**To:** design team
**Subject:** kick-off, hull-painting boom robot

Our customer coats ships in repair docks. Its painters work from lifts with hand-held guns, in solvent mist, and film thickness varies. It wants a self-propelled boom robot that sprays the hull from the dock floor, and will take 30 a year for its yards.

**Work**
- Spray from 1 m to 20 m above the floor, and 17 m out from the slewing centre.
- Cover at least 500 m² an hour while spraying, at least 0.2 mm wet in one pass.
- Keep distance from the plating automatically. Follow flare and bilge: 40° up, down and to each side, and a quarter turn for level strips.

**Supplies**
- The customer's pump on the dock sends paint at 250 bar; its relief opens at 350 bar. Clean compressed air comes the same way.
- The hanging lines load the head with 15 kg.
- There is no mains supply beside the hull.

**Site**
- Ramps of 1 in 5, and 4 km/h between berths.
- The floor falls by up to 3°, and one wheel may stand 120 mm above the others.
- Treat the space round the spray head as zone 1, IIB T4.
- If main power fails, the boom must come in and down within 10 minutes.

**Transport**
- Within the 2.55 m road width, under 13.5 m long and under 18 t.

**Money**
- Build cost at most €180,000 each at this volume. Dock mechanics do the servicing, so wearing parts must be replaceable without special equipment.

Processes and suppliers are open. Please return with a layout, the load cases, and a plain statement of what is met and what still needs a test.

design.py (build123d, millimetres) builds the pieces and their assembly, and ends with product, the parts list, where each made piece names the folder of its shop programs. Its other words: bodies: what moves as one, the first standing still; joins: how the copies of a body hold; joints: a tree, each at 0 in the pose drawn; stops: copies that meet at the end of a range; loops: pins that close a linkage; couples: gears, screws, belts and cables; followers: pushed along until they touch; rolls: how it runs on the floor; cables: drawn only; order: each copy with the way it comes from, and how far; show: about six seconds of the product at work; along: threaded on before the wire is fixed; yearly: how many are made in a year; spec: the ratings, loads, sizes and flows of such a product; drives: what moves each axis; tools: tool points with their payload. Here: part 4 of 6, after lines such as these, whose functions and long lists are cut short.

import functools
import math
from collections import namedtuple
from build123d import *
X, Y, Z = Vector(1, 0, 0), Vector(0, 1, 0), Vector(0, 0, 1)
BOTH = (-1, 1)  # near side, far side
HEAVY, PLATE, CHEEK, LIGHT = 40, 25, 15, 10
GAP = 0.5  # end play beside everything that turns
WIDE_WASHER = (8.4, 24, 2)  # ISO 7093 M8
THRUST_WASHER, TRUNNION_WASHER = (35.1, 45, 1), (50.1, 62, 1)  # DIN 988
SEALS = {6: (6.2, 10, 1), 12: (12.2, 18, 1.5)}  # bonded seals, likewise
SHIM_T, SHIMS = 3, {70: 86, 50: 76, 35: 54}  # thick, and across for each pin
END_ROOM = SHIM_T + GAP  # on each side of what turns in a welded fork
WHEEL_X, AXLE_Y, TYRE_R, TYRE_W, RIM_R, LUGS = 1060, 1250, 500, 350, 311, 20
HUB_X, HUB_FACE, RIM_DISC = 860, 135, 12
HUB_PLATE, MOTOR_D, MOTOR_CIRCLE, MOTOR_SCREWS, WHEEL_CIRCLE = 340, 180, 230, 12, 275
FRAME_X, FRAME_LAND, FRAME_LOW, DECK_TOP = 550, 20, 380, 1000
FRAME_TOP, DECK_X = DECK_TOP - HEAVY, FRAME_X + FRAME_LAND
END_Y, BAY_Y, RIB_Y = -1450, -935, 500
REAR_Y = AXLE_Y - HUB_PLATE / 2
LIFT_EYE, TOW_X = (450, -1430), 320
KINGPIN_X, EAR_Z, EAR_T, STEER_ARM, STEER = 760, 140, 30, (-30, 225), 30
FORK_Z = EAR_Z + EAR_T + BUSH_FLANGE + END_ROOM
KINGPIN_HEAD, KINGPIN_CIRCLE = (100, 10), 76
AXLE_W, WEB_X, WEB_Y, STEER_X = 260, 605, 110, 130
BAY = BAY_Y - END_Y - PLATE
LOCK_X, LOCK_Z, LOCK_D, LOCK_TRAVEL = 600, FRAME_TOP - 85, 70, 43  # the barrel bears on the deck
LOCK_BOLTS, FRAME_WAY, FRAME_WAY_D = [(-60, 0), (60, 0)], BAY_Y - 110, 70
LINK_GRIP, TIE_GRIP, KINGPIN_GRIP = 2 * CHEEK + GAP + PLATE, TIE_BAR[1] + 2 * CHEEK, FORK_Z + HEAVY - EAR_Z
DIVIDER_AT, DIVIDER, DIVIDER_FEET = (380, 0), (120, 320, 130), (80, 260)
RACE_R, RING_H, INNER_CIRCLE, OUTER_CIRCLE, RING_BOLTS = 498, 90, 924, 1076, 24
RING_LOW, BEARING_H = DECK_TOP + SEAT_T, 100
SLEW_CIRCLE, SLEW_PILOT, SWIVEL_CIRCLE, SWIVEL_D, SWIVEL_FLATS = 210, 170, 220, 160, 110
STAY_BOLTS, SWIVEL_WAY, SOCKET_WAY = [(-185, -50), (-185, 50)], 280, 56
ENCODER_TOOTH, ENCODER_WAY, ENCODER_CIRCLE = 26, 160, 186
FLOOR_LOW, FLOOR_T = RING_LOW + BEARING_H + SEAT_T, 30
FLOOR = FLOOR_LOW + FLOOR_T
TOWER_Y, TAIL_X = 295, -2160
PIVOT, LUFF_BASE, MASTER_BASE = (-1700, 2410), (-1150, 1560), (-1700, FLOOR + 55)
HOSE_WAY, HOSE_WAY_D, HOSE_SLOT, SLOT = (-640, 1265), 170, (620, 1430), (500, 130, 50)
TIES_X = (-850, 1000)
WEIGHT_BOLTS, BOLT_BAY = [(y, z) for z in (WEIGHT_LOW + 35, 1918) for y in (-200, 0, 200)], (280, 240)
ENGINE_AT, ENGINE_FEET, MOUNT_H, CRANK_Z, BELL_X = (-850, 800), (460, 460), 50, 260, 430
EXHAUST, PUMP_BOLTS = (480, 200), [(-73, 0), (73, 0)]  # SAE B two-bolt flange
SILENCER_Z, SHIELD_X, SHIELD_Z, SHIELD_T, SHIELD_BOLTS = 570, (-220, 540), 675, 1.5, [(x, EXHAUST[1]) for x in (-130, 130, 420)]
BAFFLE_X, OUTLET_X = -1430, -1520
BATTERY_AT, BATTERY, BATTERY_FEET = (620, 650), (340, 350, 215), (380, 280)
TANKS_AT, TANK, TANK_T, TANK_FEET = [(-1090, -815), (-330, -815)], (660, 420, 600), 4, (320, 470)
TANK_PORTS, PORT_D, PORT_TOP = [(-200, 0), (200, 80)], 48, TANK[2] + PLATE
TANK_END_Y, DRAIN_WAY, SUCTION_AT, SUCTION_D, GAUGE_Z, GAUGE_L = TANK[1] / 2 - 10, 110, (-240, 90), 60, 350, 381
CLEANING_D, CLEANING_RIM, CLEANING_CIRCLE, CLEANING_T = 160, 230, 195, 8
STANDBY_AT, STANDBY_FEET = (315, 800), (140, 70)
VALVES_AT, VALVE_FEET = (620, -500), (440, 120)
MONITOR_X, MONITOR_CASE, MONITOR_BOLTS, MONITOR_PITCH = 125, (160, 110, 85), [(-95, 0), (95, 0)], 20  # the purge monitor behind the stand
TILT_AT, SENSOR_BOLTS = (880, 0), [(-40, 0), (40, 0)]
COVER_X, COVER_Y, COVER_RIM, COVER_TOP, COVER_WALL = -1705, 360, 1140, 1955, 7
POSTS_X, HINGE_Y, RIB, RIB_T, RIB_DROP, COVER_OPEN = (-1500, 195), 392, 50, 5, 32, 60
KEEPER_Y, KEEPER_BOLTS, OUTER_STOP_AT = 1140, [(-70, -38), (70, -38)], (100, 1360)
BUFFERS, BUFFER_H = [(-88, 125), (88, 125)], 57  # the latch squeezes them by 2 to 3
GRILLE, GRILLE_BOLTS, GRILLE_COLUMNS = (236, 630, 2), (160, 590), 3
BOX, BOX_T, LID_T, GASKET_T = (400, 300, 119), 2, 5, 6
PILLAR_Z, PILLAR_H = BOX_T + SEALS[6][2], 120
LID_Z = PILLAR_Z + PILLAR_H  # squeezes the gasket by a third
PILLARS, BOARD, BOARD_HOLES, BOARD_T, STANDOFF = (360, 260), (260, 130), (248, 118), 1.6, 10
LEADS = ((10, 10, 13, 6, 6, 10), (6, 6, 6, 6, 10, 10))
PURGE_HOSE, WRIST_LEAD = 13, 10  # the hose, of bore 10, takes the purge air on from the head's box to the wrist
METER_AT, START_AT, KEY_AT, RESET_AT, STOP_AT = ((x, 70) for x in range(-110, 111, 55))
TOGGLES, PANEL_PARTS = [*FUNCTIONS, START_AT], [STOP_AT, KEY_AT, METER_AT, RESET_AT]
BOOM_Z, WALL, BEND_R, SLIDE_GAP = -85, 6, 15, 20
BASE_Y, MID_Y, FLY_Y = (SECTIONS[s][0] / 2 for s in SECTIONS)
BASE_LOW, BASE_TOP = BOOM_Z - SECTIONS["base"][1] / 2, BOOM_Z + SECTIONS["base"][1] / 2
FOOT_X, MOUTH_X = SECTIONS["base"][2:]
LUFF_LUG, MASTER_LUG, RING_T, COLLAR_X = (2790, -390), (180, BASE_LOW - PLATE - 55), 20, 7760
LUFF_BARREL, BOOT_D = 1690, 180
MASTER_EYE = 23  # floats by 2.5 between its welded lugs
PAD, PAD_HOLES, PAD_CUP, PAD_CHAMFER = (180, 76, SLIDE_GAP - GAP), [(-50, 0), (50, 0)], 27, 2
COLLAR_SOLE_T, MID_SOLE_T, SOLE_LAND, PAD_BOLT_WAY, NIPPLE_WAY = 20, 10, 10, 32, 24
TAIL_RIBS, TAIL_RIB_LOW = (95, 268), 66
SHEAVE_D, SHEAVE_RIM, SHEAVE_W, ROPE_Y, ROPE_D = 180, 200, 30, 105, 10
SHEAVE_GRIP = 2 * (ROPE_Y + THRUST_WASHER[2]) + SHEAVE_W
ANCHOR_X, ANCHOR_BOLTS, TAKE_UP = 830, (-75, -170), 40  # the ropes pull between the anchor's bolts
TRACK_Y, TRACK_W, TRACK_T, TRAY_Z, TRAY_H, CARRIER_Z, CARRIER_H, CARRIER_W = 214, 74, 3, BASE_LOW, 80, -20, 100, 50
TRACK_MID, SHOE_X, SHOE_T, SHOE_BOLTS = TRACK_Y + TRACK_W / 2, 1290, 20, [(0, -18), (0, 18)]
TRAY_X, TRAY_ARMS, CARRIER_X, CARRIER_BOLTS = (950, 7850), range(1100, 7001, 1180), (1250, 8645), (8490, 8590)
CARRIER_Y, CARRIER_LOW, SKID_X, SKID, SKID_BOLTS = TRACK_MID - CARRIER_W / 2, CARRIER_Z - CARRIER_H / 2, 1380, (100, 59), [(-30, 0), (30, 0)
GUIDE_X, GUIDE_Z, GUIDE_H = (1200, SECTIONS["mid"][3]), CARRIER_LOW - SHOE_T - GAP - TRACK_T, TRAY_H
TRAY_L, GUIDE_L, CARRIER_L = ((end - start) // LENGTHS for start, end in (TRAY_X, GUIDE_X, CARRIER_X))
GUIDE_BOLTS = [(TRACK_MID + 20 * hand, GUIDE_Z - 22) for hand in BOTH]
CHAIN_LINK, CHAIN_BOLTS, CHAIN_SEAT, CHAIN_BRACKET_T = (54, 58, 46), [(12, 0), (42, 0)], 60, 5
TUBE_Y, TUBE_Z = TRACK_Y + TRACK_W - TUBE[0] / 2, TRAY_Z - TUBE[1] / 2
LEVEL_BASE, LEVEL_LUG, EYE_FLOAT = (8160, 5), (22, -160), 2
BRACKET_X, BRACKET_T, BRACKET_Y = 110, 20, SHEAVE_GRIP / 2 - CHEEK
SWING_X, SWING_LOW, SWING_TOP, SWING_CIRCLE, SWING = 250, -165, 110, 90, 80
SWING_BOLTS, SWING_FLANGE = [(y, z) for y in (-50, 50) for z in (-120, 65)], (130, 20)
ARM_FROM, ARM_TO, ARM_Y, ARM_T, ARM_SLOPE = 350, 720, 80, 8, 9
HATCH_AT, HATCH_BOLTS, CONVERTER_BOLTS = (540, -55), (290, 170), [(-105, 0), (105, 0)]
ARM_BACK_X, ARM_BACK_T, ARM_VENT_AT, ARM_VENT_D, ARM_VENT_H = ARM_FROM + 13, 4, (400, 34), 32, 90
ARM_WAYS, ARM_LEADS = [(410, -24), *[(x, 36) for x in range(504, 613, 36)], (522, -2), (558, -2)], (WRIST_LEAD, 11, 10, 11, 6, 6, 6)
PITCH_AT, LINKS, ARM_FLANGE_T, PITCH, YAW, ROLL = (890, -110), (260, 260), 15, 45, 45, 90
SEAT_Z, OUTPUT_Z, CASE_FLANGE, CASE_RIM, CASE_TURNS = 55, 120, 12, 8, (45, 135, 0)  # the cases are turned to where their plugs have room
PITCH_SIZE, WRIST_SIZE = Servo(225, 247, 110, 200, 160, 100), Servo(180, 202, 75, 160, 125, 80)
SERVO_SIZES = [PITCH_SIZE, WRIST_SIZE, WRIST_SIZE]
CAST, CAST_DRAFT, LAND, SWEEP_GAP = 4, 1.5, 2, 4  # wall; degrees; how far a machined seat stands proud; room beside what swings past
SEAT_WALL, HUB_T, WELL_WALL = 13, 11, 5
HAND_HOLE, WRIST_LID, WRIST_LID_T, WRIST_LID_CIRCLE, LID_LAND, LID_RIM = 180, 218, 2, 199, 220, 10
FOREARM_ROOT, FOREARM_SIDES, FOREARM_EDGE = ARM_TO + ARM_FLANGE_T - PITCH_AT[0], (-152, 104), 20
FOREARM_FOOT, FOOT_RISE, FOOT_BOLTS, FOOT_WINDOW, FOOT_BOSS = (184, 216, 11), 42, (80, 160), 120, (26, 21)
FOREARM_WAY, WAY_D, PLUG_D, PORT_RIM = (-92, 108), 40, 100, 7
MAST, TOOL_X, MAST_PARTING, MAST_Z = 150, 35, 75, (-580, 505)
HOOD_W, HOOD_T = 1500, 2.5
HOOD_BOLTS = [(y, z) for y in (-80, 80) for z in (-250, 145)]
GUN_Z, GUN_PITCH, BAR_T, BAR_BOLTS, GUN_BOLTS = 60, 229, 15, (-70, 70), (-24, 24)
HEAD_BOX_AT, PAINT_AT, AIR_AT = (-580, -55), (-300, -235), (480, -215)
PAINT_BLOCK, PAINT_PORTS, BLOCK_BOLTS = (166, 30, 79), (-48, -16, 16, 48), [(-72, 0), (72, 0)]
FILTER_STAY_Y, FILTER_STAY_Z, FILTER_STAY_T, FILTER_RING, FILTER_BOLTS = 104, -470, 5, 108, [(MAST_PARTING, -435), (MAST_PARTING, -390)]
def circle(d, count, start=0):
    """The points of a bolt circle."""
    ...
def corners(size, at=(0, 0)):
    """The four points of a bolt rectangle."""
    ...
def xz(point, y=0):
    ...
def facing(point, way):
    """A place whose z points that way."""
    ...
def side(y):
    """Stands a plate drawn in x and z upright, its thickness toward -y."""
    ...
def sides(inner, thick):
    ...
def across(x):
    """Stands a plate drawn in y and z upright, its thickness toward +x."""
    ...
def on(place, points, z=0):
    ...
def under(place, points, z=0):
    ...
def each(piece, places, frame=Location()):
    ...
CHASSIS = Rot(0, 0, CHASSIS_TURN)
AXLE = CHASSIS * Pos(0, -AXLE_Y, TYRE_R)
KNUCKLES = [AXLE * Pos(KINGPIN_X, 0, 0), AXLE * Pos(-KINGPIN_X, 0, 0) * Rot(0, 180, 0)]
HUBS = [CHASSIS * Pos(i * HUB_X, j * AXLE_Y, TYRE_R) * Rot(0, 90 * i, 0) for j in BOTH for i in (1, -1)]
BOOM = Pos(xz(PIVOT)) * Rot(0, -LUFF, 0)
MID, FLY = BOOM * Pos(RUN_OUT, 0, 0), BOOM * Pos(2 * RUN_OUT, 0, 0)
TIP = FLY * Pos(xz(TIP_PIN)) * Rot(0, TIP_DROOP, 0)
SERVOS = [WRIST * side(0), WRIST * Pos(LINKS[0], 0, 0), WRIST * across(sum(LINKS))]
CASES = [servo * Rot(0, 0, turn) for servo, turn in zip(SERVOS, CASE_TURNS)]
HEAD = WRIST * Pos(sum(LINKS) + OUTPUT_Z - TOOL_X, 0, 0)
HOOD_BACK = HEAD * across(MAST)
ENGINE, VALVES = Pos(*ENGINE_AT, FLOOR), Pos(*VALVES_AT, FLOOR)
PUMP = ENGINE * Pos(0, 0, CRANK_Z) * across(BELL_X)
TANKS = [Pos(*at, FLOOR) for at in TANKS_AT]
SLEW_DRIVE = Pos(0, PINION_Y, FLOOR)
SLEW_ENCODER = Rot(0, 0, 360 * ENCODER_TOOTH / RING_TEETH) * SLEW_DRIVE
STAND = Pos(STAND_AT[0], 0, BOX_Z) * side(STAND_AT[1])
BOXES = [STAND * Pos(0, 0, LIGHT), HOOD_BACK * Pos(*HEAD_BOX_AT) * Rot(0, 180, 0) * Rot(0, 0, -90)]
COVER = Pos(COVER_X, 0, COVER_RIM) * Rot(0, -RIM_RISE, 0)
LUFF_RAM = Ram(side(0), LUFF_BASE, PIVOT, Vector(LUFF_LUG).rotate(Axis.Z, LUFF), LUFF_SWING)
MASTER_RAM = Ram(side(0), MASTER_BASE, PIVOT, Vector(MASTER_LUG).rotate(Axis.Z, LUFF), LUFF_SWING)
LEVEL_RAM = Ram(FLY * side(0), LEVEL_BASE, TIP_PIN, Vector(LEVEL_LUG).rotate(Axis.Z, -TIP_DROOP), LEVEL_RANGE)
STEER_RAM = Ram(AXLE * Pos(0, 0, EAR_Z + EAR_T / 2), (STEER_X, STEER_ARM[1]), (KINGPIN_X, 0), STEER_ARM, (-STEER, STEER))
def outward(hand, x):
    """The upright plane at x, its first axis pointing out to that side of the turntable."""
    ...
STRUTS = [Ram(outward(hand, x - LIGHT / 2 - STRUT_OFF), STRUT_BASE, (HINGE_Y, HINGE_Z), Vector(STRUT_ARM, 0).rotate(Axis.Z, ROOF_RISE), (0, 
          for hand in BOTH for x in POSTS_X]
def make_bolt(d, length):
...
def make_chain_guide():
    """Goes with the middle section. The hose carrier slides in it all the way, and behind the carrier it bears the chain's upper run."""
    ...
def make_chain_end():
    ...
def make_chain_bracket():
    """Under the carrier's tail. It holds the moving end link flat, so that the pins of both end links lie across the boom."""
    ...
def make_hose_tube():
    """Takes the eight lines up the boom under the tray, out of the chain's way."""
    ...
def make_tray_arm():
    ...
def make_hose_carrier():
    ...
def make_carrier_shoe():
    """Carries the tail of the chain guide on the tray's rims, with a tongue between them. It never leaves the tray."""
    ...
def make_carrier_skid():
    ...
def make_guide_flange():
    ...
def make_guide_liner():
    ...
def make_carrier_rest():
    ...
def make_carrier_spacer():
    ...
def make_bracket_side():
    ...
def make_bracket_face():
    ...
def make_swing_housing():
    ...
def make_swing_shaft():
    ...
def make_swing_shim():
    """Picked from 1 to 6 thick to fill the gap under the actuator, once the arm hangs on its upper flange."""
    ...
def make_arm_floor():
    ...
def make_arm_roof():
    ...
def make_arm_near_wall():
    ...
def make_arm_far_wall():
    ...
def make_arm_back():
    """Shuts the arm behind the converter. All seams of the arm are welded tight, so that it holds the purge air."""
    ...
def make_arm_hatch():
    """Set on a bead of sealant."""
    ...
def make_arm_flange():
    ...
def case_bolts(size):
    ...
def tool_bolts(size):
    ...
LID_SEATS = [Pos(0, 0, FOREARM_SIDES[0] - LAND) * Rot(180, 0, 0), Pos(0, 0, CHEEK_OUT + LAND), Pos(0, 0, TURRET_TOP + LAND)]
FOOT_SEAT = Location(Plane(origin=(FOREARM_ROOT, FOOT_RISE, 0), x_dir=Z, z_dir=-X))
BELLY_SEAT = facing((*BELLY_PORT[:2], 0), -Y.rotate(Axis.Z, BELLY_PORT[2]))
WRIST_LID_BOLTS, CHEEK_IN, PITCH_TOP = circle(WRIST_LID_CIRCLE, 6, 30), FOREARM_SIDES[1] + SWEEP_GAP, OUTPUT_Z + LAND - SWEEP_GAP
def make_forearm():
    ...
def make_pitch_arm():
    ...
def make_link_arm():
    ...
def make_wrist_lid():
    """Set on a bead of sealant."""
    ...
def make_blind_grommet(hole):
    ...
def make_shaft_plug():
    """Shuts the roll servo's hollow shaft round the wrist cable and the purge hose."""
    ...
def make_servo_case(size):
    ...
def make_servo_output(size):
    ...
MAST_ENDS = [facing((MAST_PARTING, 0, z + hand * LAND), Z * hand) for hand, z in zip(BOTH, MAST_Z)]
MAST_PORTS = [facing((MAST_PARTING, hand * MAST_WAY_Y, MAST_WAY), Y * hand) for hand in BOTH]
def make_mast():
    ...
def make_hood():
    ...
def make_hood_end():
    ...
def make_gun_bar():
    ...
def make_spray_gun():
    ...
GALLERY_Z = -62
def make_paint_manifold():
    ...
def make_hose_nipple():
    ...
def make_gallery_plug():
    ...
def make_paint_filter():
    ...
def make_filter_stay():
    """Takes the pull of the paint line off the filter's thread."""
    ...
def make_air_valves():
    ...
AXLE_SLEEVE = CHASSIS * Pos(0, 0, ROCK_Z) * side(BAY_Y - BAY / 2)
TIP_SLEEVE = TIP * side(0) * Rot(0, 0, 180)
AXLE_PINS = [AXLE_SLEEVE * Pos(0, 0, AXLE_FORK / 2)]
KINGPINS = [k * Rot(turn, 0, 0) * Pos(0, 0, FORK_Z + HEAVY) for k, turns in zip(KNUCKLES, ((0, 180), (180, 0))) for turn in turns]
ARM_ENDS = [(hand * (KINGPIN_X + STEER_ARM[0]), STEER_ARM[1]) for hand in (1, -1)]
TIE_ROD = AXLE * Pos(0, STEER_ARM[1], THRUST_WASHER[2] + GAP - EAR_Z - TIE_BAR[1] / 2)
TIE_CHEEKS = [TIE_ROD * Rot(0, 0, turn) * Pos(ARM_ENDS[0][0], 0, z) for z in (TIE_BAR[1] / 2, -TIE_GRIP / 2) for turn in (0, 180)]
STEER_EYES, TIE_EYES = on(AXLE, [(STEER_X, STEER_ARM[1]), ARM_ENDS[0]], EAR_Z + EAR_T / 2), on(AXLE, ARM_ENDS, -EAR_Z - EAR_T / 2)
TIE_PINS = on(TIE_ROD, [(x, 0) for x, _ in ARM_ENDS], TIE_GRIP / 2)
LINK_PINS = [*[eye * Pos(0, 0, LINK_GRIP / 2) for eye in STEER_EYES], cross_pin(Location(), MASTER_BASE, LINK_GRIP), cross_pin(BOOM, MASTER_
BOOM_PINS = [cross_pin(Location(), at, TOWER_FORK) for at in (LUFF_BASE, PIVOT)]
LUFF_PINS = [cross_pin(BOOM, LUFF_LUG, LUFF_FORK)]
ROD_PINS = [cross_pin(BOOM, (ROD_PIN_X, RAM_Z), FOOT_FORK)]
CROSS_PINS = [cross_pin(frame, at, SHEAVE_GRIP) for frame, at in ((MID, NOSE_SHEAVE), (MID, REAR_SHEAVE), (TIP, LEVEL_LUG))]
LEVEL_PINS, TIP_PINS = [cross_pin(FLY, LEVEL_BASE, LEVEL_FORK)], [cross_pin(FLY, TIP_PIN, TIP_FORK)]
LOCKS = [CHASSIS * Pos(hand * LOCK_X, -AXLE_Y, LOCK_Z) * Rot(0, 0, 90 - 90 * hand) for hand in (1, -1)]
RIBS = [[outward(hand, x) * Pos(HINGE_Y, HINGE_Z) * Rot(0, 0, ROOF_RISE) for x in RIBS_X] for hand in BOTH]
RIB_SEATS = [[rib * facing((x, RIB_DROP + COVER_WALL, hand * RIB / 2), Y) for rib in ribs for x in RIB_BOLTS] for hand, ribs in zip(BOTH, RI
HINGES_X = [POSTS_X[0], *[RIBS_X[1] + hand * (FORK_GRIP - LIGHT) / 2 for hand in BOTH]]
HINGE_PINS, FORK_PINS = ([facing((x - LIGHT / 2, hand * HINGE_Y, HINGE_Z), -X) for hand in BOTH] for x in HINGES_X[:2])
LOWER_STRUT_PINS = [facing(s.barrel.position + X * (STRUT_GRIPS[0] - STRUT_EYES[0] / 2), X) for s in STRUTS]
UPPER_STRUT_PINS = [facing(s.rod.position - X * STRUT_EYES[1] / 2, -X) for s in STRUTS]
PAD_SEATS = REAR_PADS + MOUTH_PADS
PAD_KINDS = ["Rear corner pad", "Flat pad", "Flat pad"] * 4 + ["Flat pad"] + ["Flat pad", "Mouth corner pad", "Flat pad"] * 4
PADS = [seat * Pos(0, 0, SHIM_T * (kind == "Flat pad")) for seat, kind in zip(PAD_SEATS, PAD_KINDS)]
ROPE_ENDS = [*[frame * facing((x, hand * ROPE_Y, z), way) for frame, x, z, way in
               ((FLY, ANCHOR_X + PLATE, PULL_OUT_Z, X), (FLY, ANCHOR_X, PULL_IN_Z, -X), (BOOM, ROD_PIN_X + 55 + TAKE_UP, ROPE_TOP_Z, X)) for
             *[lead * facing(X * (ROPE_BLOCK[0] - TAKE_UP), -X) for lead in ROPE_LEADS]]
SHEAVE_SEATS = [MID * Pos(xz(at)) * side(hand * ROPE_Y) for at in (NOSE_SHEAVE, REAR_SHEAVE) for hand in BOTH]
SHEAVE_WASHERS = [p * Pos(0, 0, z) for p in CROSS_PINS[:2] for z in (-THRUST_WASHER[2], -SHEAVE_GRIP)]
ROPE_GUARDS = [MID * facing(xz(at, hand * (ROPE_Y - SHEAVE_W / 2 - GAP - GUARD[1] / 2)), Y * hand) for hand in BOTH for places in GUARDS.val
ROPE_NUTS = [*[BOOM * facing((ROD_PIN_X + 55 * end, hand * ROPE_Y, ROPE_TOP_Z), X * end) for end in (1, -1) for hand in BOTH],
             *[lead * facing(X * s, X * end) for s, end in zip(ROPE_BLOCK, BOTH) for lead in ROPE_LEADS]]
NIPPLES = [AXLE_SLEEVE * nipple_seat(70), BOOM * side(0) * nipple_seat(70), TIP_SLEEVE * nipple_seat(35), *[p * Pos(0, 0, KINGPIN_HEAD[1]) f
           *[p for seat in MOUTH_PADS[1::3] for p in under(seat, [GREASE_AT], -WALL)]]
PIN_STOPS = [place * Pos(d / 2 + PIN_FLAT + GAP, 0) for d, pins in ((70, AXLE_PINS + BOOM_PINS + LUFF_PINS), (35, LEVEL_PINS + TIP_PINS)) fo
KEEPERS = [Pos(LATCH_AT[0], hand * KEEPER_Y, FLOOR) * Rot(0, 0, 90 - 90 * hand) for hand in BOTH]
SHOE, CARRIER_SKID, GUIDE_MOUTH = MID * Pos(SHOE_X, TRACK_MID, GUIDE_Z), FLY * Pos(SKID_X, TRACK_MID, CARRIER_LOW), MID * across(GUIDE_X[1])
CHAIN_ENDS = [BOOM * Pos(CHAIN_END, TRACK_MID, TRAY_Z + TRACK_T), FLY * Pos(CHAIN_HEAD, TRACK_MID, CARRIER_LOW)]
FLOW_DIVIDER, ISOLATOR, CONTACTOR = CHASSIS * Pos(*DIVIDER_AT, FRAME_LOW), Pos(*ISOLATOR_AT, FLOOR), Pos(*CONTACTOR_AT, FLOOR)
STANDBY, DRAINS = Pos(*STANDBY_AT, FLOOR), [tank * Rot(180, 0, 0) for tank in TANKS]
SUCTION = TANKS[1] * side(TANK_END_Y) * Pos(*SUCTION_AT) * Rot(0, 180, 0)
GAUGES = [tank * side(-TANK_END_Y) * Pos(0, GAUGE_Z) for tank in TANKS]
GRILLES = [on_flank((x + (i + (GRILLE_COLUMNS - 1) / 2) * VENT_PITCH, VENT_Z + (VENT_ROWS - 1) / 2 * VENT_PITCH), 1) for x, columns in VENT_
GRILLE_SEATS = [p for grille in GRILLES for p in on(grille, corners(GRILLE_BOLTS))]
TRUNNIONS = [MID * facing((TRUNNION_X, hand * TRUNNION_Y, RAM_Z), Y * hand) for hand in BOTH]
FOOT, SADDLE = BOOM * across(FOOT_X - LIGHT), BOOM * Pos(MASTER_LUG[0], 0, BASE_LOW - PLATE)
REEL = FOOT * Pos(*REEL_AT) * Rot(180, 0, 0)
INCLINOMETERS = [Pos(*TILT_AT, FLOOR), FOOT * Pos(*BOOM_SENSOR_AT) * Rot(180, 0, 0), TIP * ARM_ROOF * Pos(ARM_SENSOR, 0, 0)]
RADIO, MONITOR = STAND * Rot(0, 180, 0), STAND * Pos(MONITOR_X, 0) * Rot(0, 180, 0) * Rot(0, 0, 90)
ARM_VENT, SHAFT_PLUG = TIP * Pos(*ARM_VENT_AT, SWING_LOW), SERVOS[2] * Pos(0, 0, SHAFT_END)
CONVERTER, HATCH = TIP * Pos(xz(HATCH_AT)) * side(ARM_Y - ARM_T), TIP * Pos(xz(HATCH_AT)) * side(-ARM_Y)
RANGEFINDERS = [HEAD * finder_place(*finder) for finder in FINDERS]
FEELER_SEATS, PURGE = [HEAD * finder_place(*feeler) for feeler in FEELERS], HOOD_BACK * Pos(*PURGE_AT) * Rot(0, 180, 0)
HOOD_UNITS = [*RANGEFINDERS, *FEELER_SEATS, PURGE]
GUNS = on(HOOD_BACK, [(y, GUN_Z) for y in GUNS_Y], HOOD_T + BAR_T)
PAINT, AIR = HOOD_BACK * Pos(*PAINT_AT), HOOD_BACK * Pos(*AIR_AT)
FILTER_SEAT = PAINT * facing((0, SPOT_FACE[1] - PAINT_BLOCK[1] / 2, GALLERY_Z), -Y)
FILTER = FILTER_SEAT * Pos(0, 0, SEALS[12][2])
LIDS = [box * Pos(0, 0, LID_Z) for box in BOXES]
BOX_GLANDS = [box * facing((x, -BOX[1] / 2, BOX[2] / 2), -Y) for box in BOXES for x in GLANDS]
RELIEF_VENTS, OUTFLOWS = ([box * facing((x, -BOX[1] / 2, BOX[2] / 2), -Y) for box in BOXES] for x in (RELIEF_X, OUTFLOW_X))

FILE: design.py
FOREARM_GLAND, ARM_GLANDS = SERVOS[0] * facing((*FOREARM_WAY, FOREARM_SIDES[0]), -Z), under(TIP, ARM_WAYS, SWING_LOW - LIGHT)
GLAND_SEATS = [*BOX_GLANDS, OUTFLOWS[1], FOREARM_GLAND, *ARM_GLANDS]
GLAND_KINDS = [f"Gland {lead}" for leads in (*LEADS, (PURGE_HOSE, WRIST_LEAD), ARM_LEADS) for lead in leads]
GLAND_NUTS = [place * Pos(0, 0, -wall) * Rot(180, 0, 0) for places, wall in ((BOX_GLANDS + RELIEF_VENTS, BOX_T), ([BEACON], COVER_WALL), (OUTFLOWS, BOX_T), ([FOREARM_GLAND], CAST)) for place in places]
WRIST_LIDS = [SERVOS[0] * LID_SEATS[0], SERVOS[0] * LID_SEATS[1], SERVOS[1] * LID_SEATS[2]]
LOCK_NUTS = [*under(GUIDE_MOUTH, GUIDE_BOLTS, -2 * LIGHT), *[seat * Pos(0, 0, -COVER_WALL - RIB_T) * Rot(180, 0, 0) for seats in RIB_SEATS for seat in seats],
             *[seat * Pos(0, 0, -COVER_WALL - GRILLE[2]) * Rot(180, 0, 0) for seat in GRILLE_SEATS]]

# Screws: thread, length and places. A name that ends in bolt has a hexagon head, one that ends in screw a socket head. Those without a lock nut are set with thread locker.
SCREWS = {
    "Lock bolt": (16, 120, [p for lock in LOCKS for p in on(lock * across(LOCK_X - FRAME_X), LOCK_BOLTS)]),
    "Motor screw": (16, 50, [p for hub in HUBS for p in under(hub, MOTOR_BOLTS, -PLATE)]),
    "Kingpin screw": (10, 30, [p for kingpin in KINGPINS for p in on(kingpin, KINGPIN_BOLTS, KINGPIN_HEAD[1])]),
    "Wheel bolt": (16, 35, [p for hub in HUBS for p in on(hub, circle(WHEEL_CIRCLE, 9), HUB_FACE + RIM_DISC)]),
    "Inner ring bolt": (20, 130, on(CHASSIS, circle(INNER_CIRCLE, RING_BOLTS), RING_LOW + RING_H)),
    "Outer ring bolt": (20, 80, on(Location(), FLOOR_BOLTS, FLOOR)),
    "Swivel bolt": (12, 45, on(CHASSIS, circle(SWIVEL_CIRCLE, 4, 45), DECK_TOP + 20)),
    "Divider bolt": (12, 45, under(FLOW_DIVIDER, corners(DIVIDER_FEET), -PLATE)),
    "Stay bolt": (12, 30, on(Location(), STAY_BOLTS, FLOOR + LIGHT)),
    "Slew screw": (16, 45, on(SLEW_DRIVE, circle(SLEW_CIRCLE, 6, 30), 20)),
    "Weight bolt": (20, 60, on(across(TAIL_X), WEIGHT_BOLTS)),
    "Engine bolt": (12, 30, on(ENGINE, corners(ENGINE_FEET), MOUNT_H + CHEEK)),
    "Pump screw": (12, 35, on(PUMP, PUMP_BOLTS, 15)),
    "Shield bolt": (6, 12, on(ENGINE, SHIELD_BOLTS, SHIELD_Z)),
    "Battery bolt": (12, 25, on(Pos(*BATTERY_AT, FLOOR), corners(BATTERY_FEET), WALL)),
    "Keeper bolt": (12, 25, [p for keeper in KEEPERS for p in on(keeper, KEEPER_BOLTS, WALL)]),
    "Cam screw": (6, 12, [p for latch in LATCHES for p in under(latch, [(0, 0)], -LATCH_REACH - 5)]),
    "Rib bolt": (8, 30, [seat * Pos(0, 0, WIDE_WASHER[2]) for seats in RIB_SEATS for seat in seats]),
    "Grille bolt": (8, 25, [seat * Pos(0, 0, WIDE_WASHER[2]) for seat in GRILLE_SEATS]),
    "Tank bolt": (12, 25, [p for tank in TANKS for p in on(tank, corners(TANK_FEET), WALL)]),
    "Cleaning bolt": (8, 20, [p for tank in TANKS for p in on(tank, CLEANING_BOLTS, PORT_TOP + CLEANING_T)]),
    "Standby bolt": (12, 25, on(STANDBY, corners(STANDBY_FEET), WALL)),
    "Valve bolt": (12, 35, on(VALVES, corners(VALVE_FEET), CHEEK)),
    "Sensor screw": (6, 14, [*[p for place in (RADIO, *INCLINOMETERS, REEL) for p in on(place, SENSOR_BOLTS, 6)], *on(CONVERTER, CONVERTER_BOLTS, 6),
                             *on(ISOLATOR, SENSOR_BOLTS, 6), *on(CONTACTOR, SENSOR_BOLTS, 6), *on(SLEW_ENCODER, circle(ENCODER_CIRCLE, 4, 45), 6), *on(MONITOR, MONITOR_BOLTS, 6)]),
    "Board screw": (3, 6, [p for box in BOXES for p in on(box, BOARD_BOLTS, STANDOFF + BOARD_T)]),
    "Lid screw": (6, 12, [*[p for lid in LIDS for p in on(lid, corners(PILLARS), LID_T + SEALS[6][2])], *on(HATCH, corners(HATCH_BOLTS), LID_T),
                          *[p for lid in WRIST_LIDS for p in on(lid, WRIST_LID_BOLTS, WRIST_LID_T)]]),
    "Pad bolt": (10, 20, [p for seat in PAD_SEATS for p in under(seat, PAD_HOLES, -WALL)]),
    "Anchor bolt": (12, 25, [FLY * facing((ANCHOR_X + PLATE / 2, hand * FLY_Y, z), Y * hand) for hand in BOTH for z in ANCHOR_BOLTS]),
    "Trunnion bolt": (16, 70, [place * Pos(0, 0, 6) for place in TRUNNIONS]),
    "Shoe bolt": (8, 20, on(SHOE, SHOE_BOLTS, TRACK_T) + on(CARRIER_SKID, SKID_BOLTS, TRACK_T)),
    "Guide bolt": (8, 55, on(GUIDE_MOUTH, GUIDE_BOLTS, SHOE_T + WIDE_WASHER[2])),
    "Chain bolt": (6, 12, [p for end, thick in zip(CHAIN_ENDS, (TRACK_T, CHAIN_BRACKET_T)) for p in under(end, CHAIN_BOLTS, -thick)]),
    "Carrier bolt": (10, 90, [FLY * facing((x, CARRIER_Y + TRACK_T, CARRIER_Z), Y) for x in CARRIER_BOLTS]),
    "Swing bolt": (16, 45, under(TIP * across(BRACKET_X), SWING_BOLTS)),
    "Arm screw": (10, 25, [*on(TIP * Pos(SWING_X, 0), circle(SWING_CIRCLE, 6), SWING_TOP + LIGHT), *under(TIP * Pos(SWING_X, 0), circle(SWING_CIRCLE, 6), SWING_LOW - LIGHT)]),
    "Forearm bolt": (12, 35, on(SERVOS[0] * FOOT_SEAT, corners(FOOT_BOLTS), ARM_FLANGE_T)),
    "Case screw": (8, 25, [p for case, size in zip(CASES, SERVO_SIZES) for p in on(case, case_bolts(size), SEAT_Z + CASE_FLANGE)]),
    "Link screw": (10, 30, [p for servo, size in zip(SERVOS[:2], SERVO_SIZES) for p in on(servo, tool_bolts(size), OUTPUT_Z + HUB_T)]),
    "Mast screw": (10, 30, on(SERVOS[2], tool_bolts(WRIST_SIZE), OUTPUT_Z + HUB_T)),
    "Hood bolt": (8, 16, [*on(HOOD_BACK, HOOD_BOLTS, HOOD_T), *on(PAINT, BLOCK_BOLTS, HOOD_T), *on(AIR, BLOCK_BOLTS, HOOD_T)]),
    "Bar screw": (8, 35, on(HOOD_BACK, [(y, GUN_Z) for y in BAR_BOLTS], HOOD_T + BAR_T)),
    "Filter bolt": (8, 20, on(HEAD * side(-FILTER_STAY_Y), FILTER_BOLTS, FILTER_STAY_T)),
    "Gun screw": (6, 20, [p for gun in GUNS for p in on(gun, [(u, 0) for u in GUN_BOLTS], 10)]),
    "Finder screw": (6, 16, [p for place in HOOD_UNITS for p in on(place, SENSOR_BOLTS, 6)]),
}


def of_kind(name, places, kinds):
    return [place for place, kind in zip(places, kinds) if kind == name]


def screws(name):
    d, length, places = SCREWS[name]
    return each((make_bolt if name.endswith("bolt") else make_screw)(d, length), places)


# Pins: diameter, grip and places. Each has a circlip of its size.
PINNED = {
    "Axle pin": (70, AXLE_FORK + SHIM_T, AXLE_PINS), "Boom pin": (70, TOWER_FORK + SHIM_T, BOOM_PINS), "Luff pin": (70, LUFF_FORK + SHIM_T, LUFF_PINS),
    "Telescope pin": (50, FOOT_FORK + SHIM_T, ROD_PINS), "Tie pin": (35, TIE_GRIP, TIE_PINS), "Link pin": (35, LINK_GRIP, LINK_PINS), "Cross pin": (35, SHEAVE_GRIP, CROSS_PINS),
    "Level pin": (35, LEVEL_FORK + SHIM_T, LEVEL_PINS), "Tip pin": (35, TIP_FORK + SHIM_T, TIP_PINS),
    "Hinge pin": (12, HINGE_GRIP, HINGE_PINS), "Fork pin": (12, FORK_GRIP, FORK_PINS),
    "Lower strut pin": (12, STRUT_GRIPS[0], LOWER_STRUT_PINS), "Upper strut pin": (12, STRUT_GRIPS[1], UPPER_STRUT_PINS),
}
# The pins that cross a welded fork, and the room inside it. The telescope rod floats on its pin.
FORKS = {("Axle pin", 1): BAY, ("Boom pin", 1): 2 * BASE_Y, ("Boom pin", 2): 2 * TOWER_Y, ("Luff pin", 1): 2 * BASE_Y, ("Telescope pin", 1): None,
         ("Level pin", 1): LEVEL_ROOM, ("Tip pin", 1): 2 * FLY_Y}


def fork_shims(name, k):
    """Pin, size and place of the shim behind a fork, and of the two inside it."""
    (d, grip, pins), room = PINNED[name], FORKS[name, k]
    middle = (SHIM_T - grip) / 2
    levels = [-grip, middle - room / 2, middle + room / 2 - SHIM_T] if room else [-grip]
    return [(f"{name}-{k}", d, pins[k - 1] * Pos(0, 0, z)) for z in levels]


PIN_SHIMS = [*[shim for fork in FORKS for shim in fork_shims(*fork)], *[(f"Kingpin-{k}", 50, p * Pos(0, 0, -HEAVY - SHIM_T)) for k, p in enumerate(KINGPINS, 1)]]


def shims(size):
    return [place for _, d, place in PIN_SHIMS if d == size]


def circlips(size):
    return each(make_circlip(size), [p for d, grip, pins in PINNED.values() if d == size for p in clipped(pins, grip)])


if __name__ == "__main__":
    luff_barrel, luff_rod = make_cylinder(LUFF_RAM, 185, 160, 120, LUFF_BARREL, 70, 140, (2 * (BASE_Y - END_ROOM),) * 2, 75)
    master_barrel, master_rod = make_cylinder(MASTER_RAM, 60, 50, 28, 720, 35, 60, (MASTER_EYE, MASTER_EYE), 45)
    level_barrel, level_rod = make_cylinder(LEVEL_RAM, 92, 80, 45, 440, 35, 60, (LEVEL_ROOM - 2 * END_ROOM, 2 * (BRACKET_Y - EYE_FLOAT)), 35)
    steering_barrel, steering_rod = make_cylinder(STEER_RAM, 78, 63, 36, 400, 35, 60, (LINK_GRIP, LINK_GRIP), 50, clevis=EAR_T + 2 * GAP)
    strut_barrel, strut_rod = make_cylinder(STRUTS[1], 22, 19, 10, 260, 12, 22, STRUT_EYES, 14, valve=False)
    assembly = Compound(children=[
        CHASSIS * Pos(0, 0, FRAME_TOP) * make_deck(),  # Deck-1
        *each(make_frame_side(), [across(FRAME_X - PLATE), across(-FRAME_X)], CHASSIS),  # Frame side
        CHASSIS * side(END_Y + PLATE) * make_end_plate(),  # End plate-1
        *each(make_bulkhead(), [side(y) for y in (BAY_Y + PLATE, PLATE - RIB_Y, RIB_Y)], CHASSIS),  # Bulkhead
        CHASSIS * Pos(0, 0, FRAME_LOW - PLATE) * make_belly(),  # Belly-1
        *each(make_fixed_axle_web(), [side(REAR_Y + PLATE), side(REAR_Y + HUB_PLATE)], CHASSIS),  # Fixed axle web
        *each(make_fixed_axle_cap(), on(CHASSIS, [(hand * (HUB_X - PLATE + DECK_X) / 2, AXLE_Y) for hand in (1, -1)], TYRE_R + HUB_PLATE / 2 - CHEEK)),  # Fixed axle cap
        *each(make_lashing_lug(), [across(hand * TOW_X - PLATE / 2) * Pos(END_Y, FRAME_TOP - 120) for hand in BOTH], CHASSIS),  # Lashing lug
        *each(make_hub_plate(), [hub * Pos(0, 0, -PLATE) for hub in HUBS]),  # Hub plate

        *each(make_axle_flange(), [Rot(turn, 0, 0) * Pos(0, 0, FORK_Z) for turn in (180, 0)], AXLE),  # Axle flange
        *each(make_axle_web(), sides(WEB_Y - PLATE, PLATE), AXLE),  # Axle web
        AXLE_SLEEVE * make_axle_sleeve(),  # Axle sleeve-1
        AXLE * Pos(STEER_X, 0, EAR_Z) * make_steering_lug(),  # Steering lug-1
        *each(make_pivot_bush(), bushed(AXLE_SLEEVE, BAY) + bushed(BOOM * side(0), 2 * TOWER_Y)),  # Pivot bush
        *each(make_axle_pin(), AXLE_PINS),  # Axle pin
        *each(make_knuckle_ear(), [k * Pos(0, 0, z) for k in KNUCKLES for z in (EAR_Z, -EAR_Z - EAR_T)]),  # Knuckle ear
        *each(make_kingpin_bush(), [p for k in KNUCKLES for p in bushed(k, 2 * FORK_Z)]),  # Kingpin bush
        *each(make_kingpin(), KINGPINS),  # Kingpin
        TIE_ROD * make_tie_rod(),  # Tie rod-1
        *each(make_tie_cheek(), TIE_CHEEKS),  # Tie cheek
        *each(make_washer(*THRUST_WASHER), on(AXLE, ARM_ENDS, -EAR_Z) + SHEAVE_WASHERS),  # Thrust washer
        *each(make_wrapped_bush(), STEER_EYES + TIE_EYES + SHEAVE_SEATS),  # Wrapped bush
        *each(make_pin_stop(), PIN_STOPS),  # Pin stop
        FLOW_DIVIDER * make_flow_divider(),  # Flow divider-1
        *each(make_tie_pin(), TIE_PINS),  # Tie pin
        *each(make_grease_nipple(), NIPPLES),  # Grease nipple
        *each(make_grommet(FRAME_WAY_D, PLATE), [across(x) * Pos(FRAME_WAY, LOCK_Z) for x in (FRAME_X - PLATE, -FRAME_X)], CHASSIS),  # Frame grommet
        *each(make_link_pin(), LINK_PINS),  # Link pin
        STEER_RAM.barrel * steering_barrel,  # Steering barrel-1
        STEER_RAM.rod * steering_rod,  # Steering rod-1
        *each(make_lock_barrel(), LOCKS),  # Lock barrel
        *each(make_lock_plunger(), LOCKS),  # Lock plunger
        *each(make_wheel_motor(), HUBS),  # Wheel motor
        *each(make_wheel_hub(), HUBS),  # Wheel hub
        *each(make_rim(), [hub * Pos(0, 0, WHEEL_X - HUB_X) for hub in HUBS]),  # Rim
        *each(make_tyre(), [Pos(i * WHEEL_X, j * AXLE_Y, TYRE_R) * Rot(0, -90, 0) for j in BOTH for i in (1, -1)], CHASSIS),  # Tyre
        CHASSIS * Pos(0, 0, DECK_TOP) * make_deck_seat(),  # Deck seat-1
        CHASSIS * Pos(0, 0, RING_LOW) * make_slew_inner_ring(),  # Slew inner ring-1
        Pos(0, 0, RING_LOW) * make_slew_outer_ring(),  # Slew outer ring-1
        Pos(0, 0, FLOOR_LOW) * Rot(180, 0, 0) * make_floor_seat(),  # Floor seat-1
        CHASSIS * Pos(0, 0, DECK_TOP) * make_swivel_body(),  # Swivel body-1
        Pos(0, 0, DECK_TOP) * make_swivel_spindle(),  # Swivel spindle-1
        Pos(0, 0, FLOOR) * make_swivel_stay(),  # Swivel stay-1
        SLEW_DRIVE * make_slew_motor(),  # Slew motor-1
        SLEW_DRIVE * make_slew_pinion(),  # Slew pinion-1
        SLEW_ENCODER * make_slew_encoder(),  # Slew encoder-1
        SLEW_ENCODER * make_encoder_pinion(),  # Encoder pinion-1
        Pos(0, 0, FLOOR_LOW) * make_floor(),  # Floor-1
        Pos(INNER_CIRCLE / 2, 0, FLOOR_LOW) * make_floor_plug(),  # Floor plug-1
        across(BAFFLE_X) * make_baffle(),  # Baffle-1
        *each(make_tower_plate(), sides(TOWER_Y, PLATE)),  # Tower plate
        *each(make_grommet(HOSE_WAY_D, PLATE), sides(TOWER_Y, PLATE), Pos(xz(HOSE_WAY))),  # Tower grommet
        *each(make_slot_trim(), sides(TOWER_Y, PLATE), Pos(xz(HOSE_SLOT))),  # Slot trim
        across(TAIL_X - PLATE) * make_tail_plate(),  # Tail plate-1
        *each(make_tower_tie(), [across(x) * Pos(0, FLOOR) for x in TIES_X]),  # Tower tie
        *each(make_luff_boss(), [facing(xz(LUFF_BASE, hand * TOWER_Y), Y * -hand) for hand in BOTH]),  # Luff boss
        *each(make_luff_lug(), sides(BASE_Y, PLATE)),  # Luff lug
        *each(make_master_lug(), [seat * p for seat in (Pos(MASTER_BASE[0], 0, FLOOR), SADDLE * Rot(0, 180, 0)) for p in sides(LINK_GRIP / 2 - CHEEK, CHEEK)]),  # Master lug
        *each(make_hinge_post(), [outward(hand, x) * Pos(0, 0, -LIGHT / 2) for hand in BOTH for x in HINGES_X]),  # Hinge post
        *each(make_strut_post(), [outward(hand, x) * Pos(0, 0, -LIGHT / 2) for hand in BOTH for x in POSTS_X]),  # Strut post
        *each(make_latch_keeper(), KEEPERS),  # Latch keeper
        *each(make_cover_buffer(), [keeper * facing(xz(at, WALL), Y) for keeper in KEEPERS for at in BUFFERS]),  # Cover buffer
        STAND * make_box_stand(),  # Box stand-1
        Pos(0, 0, 0) * make_counterweight(),  # Counterweight-1
        *each(make_engine_mount(), on(ENGINE, corners(ENGINE_FEET))),  # Engine mount
        ENGINE * make_engine(),  # Engine-1
        ENGINE * make_heat_shield(),  # Heat shield-1
        PUMP * make_pump(),  # Pump-1
        STANDBY * make_standby_pump(),  # Standby pump-1
        Pos(*BATTERY_AT, FLOOR) * make_battery(),  # Battery-1
        ISOLATOR * make_isolator(),  # Isolator-1
        CONTACTOR * make_contactor(),  # Contactor-1
        *each(make_tank_floor(), TANKS),  # Tank floor
        *each(make_tank_shell(), TANKS),  # Tank shell
        *each(make_gauge_end(), [tank * side(TANK_T - TANK_END_Y) for tank in TANKS]),  # Gauge end
        TANKS[0] * side(TANK_END_Y) * make_tank_end(),  # Tank end-1
        TANKS[1] * side(TANK_END_Y) * make_suction_end(),  # Suction end-1
        SUCTION * make_suction_boss(),  # Suction boss-1
        SUCTION * Pos(0, 0, PLATE) * make_suction_valve(),  # Suction valve-1
        *each(make_tank_boss(), [p for tank in TANKS for p in on(tank, TANK_PORTS, TANK[2])] + DRAINS),  # Tank boss
        *each(make_drain_plug(), [drain * Pos(0, 0, PLATE) for drain in DRAINS]),  # Drain plug
        *each(make_cleaning_ring(), [tank * Pos(0, 0, TANK[2]) for tank in TANKS]),  # Cleaning ring
        *each(make_cleaning_cover(), [tank * Pos(0, 0, PORT_TOP) for tank in TANKS]),  # Cleaning cover
        *each(make_sight_gauge(), GAUGES),  # Sight gauge
        *each(make_nut(12, 18, 10.8), [p for gauge in GAUGES for p in under(gauge, GAUGE_BOLTS, -TANK_T)]),  # Gauge nut
        *each(make_filler_cap(), [tank * Pos(*TANK_PORTS[0], PORT_TOP) for tank in TANKS]),  # Filler cap
        *each(make_tank_filter(), [tank * Pos(*TANK_PORTS[1], PORT_TOP) for tank in TANKS]),  # Tank filter
        VALVES * make_valve_bank(),  # Valve bank-1
        RADIO * make_radio_receiver(),  # Radio receiver-1
        MONITOR * make_purge_monitor(),  # Purge monitor-1
        *each(make_inclinometer(), INCLINOMETERS[:2]),  # Inclinometer
        INCLINOMETERS[2] * make_arm_inclinometer(),  # Arm inclinometer-1
        *each(make_control_box(), BOXES),  # Control box
        *each(make_box_end(), [box * across(x) for box in BOXES for x in (-BOX[0] / 2, BOX[0] / 2 - BOX_T)]),  # Box end
        *each(make_standoff(), [p for box in BOXES for p in on(box, BOARD_BOLTS)]),  # Standoff
        BOXES[0] * Pos(0, 0, STANDOFF) * make_control_board(),  # Control board-1
        BOXES[1] * Pos(0, 0, STANDOFF) * make_head_board(),  # Head board-1
        *each(make_gland(6), of_kind("Gland 6", GLAND_SEATS, GLAND_KINDS)),  # Gland 6
        *each(make_gland(10), of_kind("Gland 10", GLAND_SEATS, GLAND_KINDS)),  # Gland 10
        *each(make_gland(11), of_kind("Gland 11", GLAND_SEATS, GLAND_KINDS)),  # Gland 11
        *each(make_gland(13), of_kind("Gland 13", GLAND_SEATS, GLAND_KINDS)),  # Gland 13
        *each(make_relief_vent(), RELIEF_VENTS),  # Relief vent
        OUTFLOWS[0] * make_blind_plug(),  # Blind plug-1
        *each(make_nut(20, 26, 6), GLAND_NUTS),  # Gland nut
        *each(make_pillar(), [p for box in BOXES for p in on(box, corners(PILLARS), PILLAR_Z)]),  # Pillar
        *each(make_washer(*SEALS[6]), [p for z in (BOX_T, LID_Z + LID_T) for box in BOXES for p in on(box, corners(PILLARS), z)]),  # Screw seal
        *each(make_box_gasket(), [box * Pos(0, 0, LID_Z - GASKET_T) for box in BOXES]),  # Box gasket
        LIDS[0] * make_control_panel(),  # Control panel-1
        LIDS[1] * make_box_lid(),  # Box lid-1
        *each(make_stop_button(), [LIDS[0] * Pos(*STOP_AT, LID_T), OUTER_STOP]),  # Stop button
        LIDS[0] * Pos(*KEY_AT, LID_T) * make_key_switch(),  # Key switch-1
        LIDS[0] * Pos(*RESET_AT, LID_T) * make_reset_button(),  # Reset button-1
        LIDS[0] * Pos(*METER_AT, LID_T) * make_hour_meter(),  # Hour meter-1
        *each(make_toggle(), on(LIDS[0], TOGGLES)),  # Toggle
        *each(make_washer(*SEALS[12]), on(LIDS[0], TOGGLES, LID_T)),  # Toggle seal
        *each(make_nut(12, 16, 4), on(LIDS[0], TOGGLES, LID_T + SEALS[12][2])),  # Toggle nut
        *each(make_nut(22, 28, 6), [*under(LIDS[0], PANEL_PARTS), *[p * Pos(0, 0, -COVER_WALL) * Rot(180, 0, 0) for p in (*LATCHES, OUTER_STOP)]]),  # Panel nut
        COVER * make_near_cover(),  # Near cover-1
        COVER * make_far_cover(),  # Far cover-1
        *each(make_vent_grille(), [grille * Pos(0, 0, -COVER_WALL - GRILLE[2]) for grille in GRILLES]),  # Vent grille
        *each(make_near_rib(), RIBS[0]),  # Near rib
        *each(make_far_rib(), RIBS[1]),  # Far rib
        *each(make_washer(*WIDE_WASHER), on(GUIDE_MOUTH, GUIDE_BOLTS, SHOE_T) + RIB_SEATS[0] + RIB_SEATS[1] + GRILLE_SEATS),  # Wide washer
        *each(make_hinge_pin(), HINGE_PINS),  # Hinge pin
        *each(make_fork_pin(), FORK_PINS),  # Fork pin
        *each(strut_barrel, [s.barrel for s in STRUTS]),  # Strut barrel
        *each(strut_rod, [s.rod for s in STRUTS]),  # Strut rod
        *each(make_lower_strut_pin(), LOWER_STRUT_PINS),  # Lower strut pin
        *each(make_upper_strut_pin(), UPPER_STRUT_PINS),  # Upper strut pin
        *each(make_latch_housing(), LATCHES),  # Latch housing
        *each(make_latch_handle(), LATCHES),  # Latch handle
        *each(make_latch_cam(), [latch * Pos(0, 0, -LATCH_REACH) for latch in LATCHES]),  # Latch cam
        BEACON * make_beacon(),  # Beacon-1
        LUFF_RAM.barrel * luff_barrel,  # Luff barrel-1
        LUFF_RAM.rod * luff_rod,  # Luff rod-1
        MASTER_RAM.barrel * master_barrel,  # Master barrel-1
        MASTER_RAM.rod * master_rod,  # Master rod-1
        *each(make_boom_pin(), BOOM_PINS),  # Boom pin
        *each(make_luff_pin(), LUFF_PINS),  # Luff pin
        BOOM * make_base_boom_near(),  # Base boom near-1
        BOOM * make_base_boom_far(),  # Base boom far-1
        *each(make_foot_cheek(), sides(BASE_Y, CHEEK), BOOM),  # Foot cheek
        SADDLE * make_master_saddle(),  # Master saddle-1
        BOOM * side(0) * make_foot_sleeve(),  # Foot sleeve-1
        FOOT * make_foot_plate(),  # Foot plate-1
        REEL * make_wire_encoder(),  # Wire encoder-1
        *each(make_luff_cheek(), sides(BASE_Y, CHEEK), BOOM),  # Luff cheek
        *each(make_cheek_boss(), [facing(xz(LUFF_LUG, hand * (BASE_Y + CHEEK)), Y * hand) for hand in BOTH], BOOM),  # Cheek boss
        *each(make_collar_cheek(), sides(BASE_Y, CHEEK), BOOM),  # Collar cheek
        BOOM * across(COLLAR_X) * make_collar_rib(),  # Collar rib-1
        BOOM * Pos(MOUTH_X - 100, 0, BASE_TOP) * make_collar_strap(),  # Collar strap-1
        BOOM * sole_place("base", COLLAR_SOLE_T) * make_collar_sole(),  # Collar sole-1
        *each(make_tray_arm(), [across(x) * Pos(0, TRAY_Z) for x in TRAY_ARMS], BOOM),  # Tray arm
        BOOM * Pos(0, TUBE_Y, TUBE_Z) * make_hose_tube(),  # Hose tube-1
        *each(make_chain_tray(), [Pos(x, TRACK_Y, TRAY_Z) for x in range(*TRAY_X, TRAY_L)], BOOM),  # Chain tray
        *each(make_chain_end(), CHAIN_ENDS),  # Chain end
        MID * make_mid_boom_near(),  # Mid boom near-1
        MID * make_mid_boom_far(),  # Mid boom far-1
        MID * sole_place("mid", MID_SOLE_T) * make_mid_sole(),  # Mid sole-1
        *each(make_tail_doubler(), sides(MID_Y, LIGHT), MID),  # Tail doubler
        *each(make_tail_rib(), [across(x) for x in TAIL_RIBS], MID),  # Tail rib
        GUIDE_MOUTH * Pos(0, 0, -2 * LIGHT) * make_carrier_rest(),  # Carrier rest-1
        GUIDE_MOUTH * Pos(0, 0, -LIGHT) * make_guide_flange(),  # Guide flange-1
        GUIDE_MOUTH * make_guide_liner(),  # Guide liner-1
        *each(make_chain_guide(), [Pos(x, TRACK_Y, GUIDE_Z) for x in range(*GUIDE_X, GUIDE_L)], MID),  # Chain guide
        FLY * make_fly_boom_near(),  # Fly boom near-1
        FLY * make_fly_boom_far(),  # Fly boom far-1
        *each(make_nose_plate(), sides(FLY_Y, CHEEK), FLY),  # Nose plate
        *each(make_level_doubler(), sides(FLY_Y - WALL - CHEEK, CHEEK), FLY * Pos(xz(LEVEL_BASE))),  # Level doubler
        *each(make_carrier_spacer(), on(FLY * side(CARRIER_Y), [(x, CARRIER_Z) for x in CARRIER_BOLTS])),  # Carrier spacer
        *each(make_hose_carrier(), [Pos(x, CARRIER_Y, CARRIER_Z) for x in range(*CARRIER_X, CARRIER_L)], FLY),  # Hose carrier
        CHAIN_ENDS[1] * Pos(0, 0, -CHAIN_BRACKET_T) * make_chain_bracket(),  # Chain bracket-1
        CARRIER_SKID * Pos(0, 0, -SHOE_T) * make_carrier_skid(),  # Carrier skid-1
        SHOE * across(-SHOE_T / 2) * make_carrier_shoe(),  # Carrier shoe-1
        *each(make_flat_pad(), of_kind("Flat pad", PADS, PAD_KINDS)),  # Flat pad
        *each(make_pad_shim(), of_kind("Flat pad", PAD_SEATS, PAD_KINDS)),  # Pad shim
        *each(make_rear_corner_pad(), of_kind("Rear corner pad", PADS, PAD_KINDS)),  # Rear corner pad
        *each(make_lock_nut(), LOCK_NUTS),  # Lock nut
        *each(make_pad_insert(), [p for pad in PADS for p in on(pad, PAD_HOLES)]),  # Pad insert
        *each(make_mouth_corner_pad(), of_kind("Mouth corner pad", PADS, PAD_KINDS)),  # Mouth corner pad
        MID * make_telescope_barrel(),  # Telescope barrel-1
        BOOM * make_telescope_rod(),  # Telescope rod-1
        *each(make_telescope_pin(), ROD_PINS),  # Telescope pin
        *each(make_trunnion(), TRUNNIONS),  # Trunnion
        *each(make_washer(*TRUNNION_WASHER), [p * Pos(0, 0, -TRUNNION_WASHER[2]) for p in TRUNNIONS]),  # Trunnion washer
        *each(make_sheave(), SHEAVE_SEATS),  # Sheave

        *each(make_rope_guard(), ROPE_GUARDS),  # Rope guard
        *each(make_cross_pin(), CROSS_PINS),  # Cross pin
        FLY * across(ANCHOR_X) * make_rope_anchor(),  # Rope anchor-1
        *each(make_rope_block(), sides(ROPE_Y - PLATE / 2, PLATE), BOOM),  # Rope block
        *each(make_rope_end(18), ROPE_ENDS[:4]),  # Rope end
        *each(make_rope_end(ADJUSTER), ROPE_ENDS[4:]),  # Rope adjuster
        *each(make_nut(12, 18, 10.8), ROPE_NUTS),  # Rope nut
        LEVEL_RAM.barrel * level_barrel,  # Level barrel-1
        LEVEL_RAM.rod * level_rod,  # Level rod-1
        *each(make_level_pin(), LEVEL_PINS),  # Level pin
        *each(make_bracket_side(), sides(BRACKET_Y, CHEEK), TIP),  # Bracket side
        TIP * across(BRACKET_X) * make_bracket_face(),  # Bracket face-1
        TIP_SLEEVE * make_tip_sleeve(),  # Tip sleeve-1
        *each(make_tip_bush(), bushed(TIP * side(0), 2 * FLY_Y)),  # Tip bush
        *each(make_tip_pin(), TIP_PINS),  # Tip pin
        TIP * Pos(SWING_X, 0) * make_swing_housing(),  # Swing housing-1
        TIP * Pos(SWING_X, 0) * make_swing_shaft(),  # Swing shaft-1
        TIP * Pos(SWING_X, 0, SWING_LOW) * make_swing_shim(),  # Swing shim-1
        TIP * Pos(0, 0, SWING_LOW - LIGHT) * make_arm_floor(),  # Arm floor-1
        ARM_VENT * make_purge_vent(),  # Purge vent-1
        TIP * make_arm_roof(),  # Arm roof-1
        TIP * side(ARM_T - ARM_Y) * make_arm_near_wall(),  # Arm near wall-1
        TIP * side(ARM_Y) * make_arm_far_wall(),  # Arm far wall-1
        TIP * across(ARM_BACK_X) * make_arm_back(),  # Arm back-1
        HATCH * make_arm_hatch(),  # Arm hatch-1
        CONVERTER * make_converter(),  # Converter-1
        TIP * across(ARM_TO) * make_arm_flange(),  # Arm flange-1
        SERVOS[0] * make_forearm(),  # Forearm-1
        CASES[0] * make_servo_case(PITCH_SIZE),  # Pitch servo case-1
        SERVOS[0] * make_servo_output(PITCH_SIZE),  # Pitch servo output-1
        *each(make_servo_case(WRIST_SIZE), CASES[1:]),  # Servo case
        *each(make_servo_output(WRIST_SIZE), SERVOS[1:]),  # Servo output
        SHAFT_PLUG * make_shaft_plug(),  # Shaft plug-1
        SERVOS[0] * make_pitch_arm(),  # Pitch arm-1
        SERVOS[0] * BELLY_SEAT * make_blind_grommet(PLUG_D),  # Wrist plug-1
        SERVOS[1] * make_link_arm(),  # Link arm-1
        *each(make_wrist_lid(), WRIST_LIDS),  # Wrist lid
        HEAD * make_mast(),  # Mast-1
        *each(make_blind_grommet(WAY_D), MAST_ENDS, HEAD),  # Mast cap
        *each(make_grommet(WAY_D, CAST), [place * Pos(0, 0, -CAST) for place in MAST_PORTS], HEAD),  # Mast grommet
        HEAD * make_hood(),  # Hood-1
        *each(make_hood_end(), sides(HOOD_W / 2 - HOOD_T, HOOD_T), HEAD),  # Hood end
        HOOD_BACK * Pos(0, GUN_Z, HOOD_T) * make_gun_bar(),  # Gun bar-1
        *each(make_spray_gun(), GUNS),  # Spray gun
        PAINT * make_paint_manifold(),  # Paint manifold-1
        *each(make_hose_nipple(), on(PAINT, [(x, 0) for x in PAINT_PORTS])),  # Hose nipple
        PAINT * facing((PAINT_BLOCK[0] / 2, 0, GALLERY_Z), X) * make_gallery_plug(),  # Gallery plug-1
        FILTER_SEAT * make_washer(*SEALS[12]),  # Filter seal-1
        FILTER * make_paint_filter(),  # Paint filter-1
        HEAD * make_filter_stay(),  # Filter stay-1
        HEAD * Pos(MAST + GALLERY_Z, PAINT_AT[0], FILTER_STAY_Z) * make_grommet(FILTER_RING, FILTER_STAY_T),  # Filter grommet-1
        AIR * make_air_valves(),  # Air valves-1
        *each(make_rangefinder(), RANGEFINDERS),  # Rangefinder
        *each(make_feeler(), FEELER_SEATS),  # Feeler
        PURGE * make_purge_regulator(),  # Purge regulator-1
        *each(make_nut(6, 10, 5.2), [*under(BOXES[1], corners(PILLARS), -HOOD_T), *[p for place in HOOD_UNITS for p in under(place, SENSOR_BOLTS, -HOOD_T)]]),  # Nut
        *each(make_shim_70(), shims(70)),  # Shim 70
        *each(make_shim_50(), shims(50)),  # Shim 50
        *each(make_shim_35(), shims(35)),  # Shim 35
        *circlips(70),  # Circlip 70
        *circlips(50),  # Circlip 50
        *circlips(35),  # Circlip 35
        *circlips(12),  # Circlip 12
        *screws("Lock bolt"),  # Lock bolt
        *screws("Motor screw"),  # Motor screw
        *screws("Kingpin screw"),  # Kingpin screw
        *screws("Wheel bolt"),  # Wheel bolt
        *screws("Inner ring bolt"),  # Inner ring bolt
        *screws("Outer ring bolt"),  # Outer ring bolt
        *screws("Swivel bolt"),  # Swivel bolt
        *screws("Divider bolt"),  # Divider bolt
        *screws("Stay bolt"),  # Stay bolt
        *screws("Slew screw"),  # Slew screw
        *screws("Weight bolt"),  # Weight bolt
        *screws("Engine bolt"),  # Engine bolt
        *screws("Pump screw"),  # Pump screw
        *screws("Shield bolt"),  # Shield bolt
        *screws("Battery bolt"),  # Battery bolt
        *screws("Keeper bolt"),  # Keeper bolt
        *screws("Cam screw"),  # Cam screw
        *screws("Rib bolt"),  # Rib bolt
        *screws("Grille bolt"),  # Grille bolt
        *screws("Tank bolt"),  # Tank bolt
        *screws("Cleaning bolt"),  # Cleaning bolt
        *screws("Standby bolt"),  # Standby bolt
        *screws("Valve bolt"),  # Valve bolt
        *screws("Sensor screw"),  # Sensor screw
        *screws("Board screw"),  # Board screw
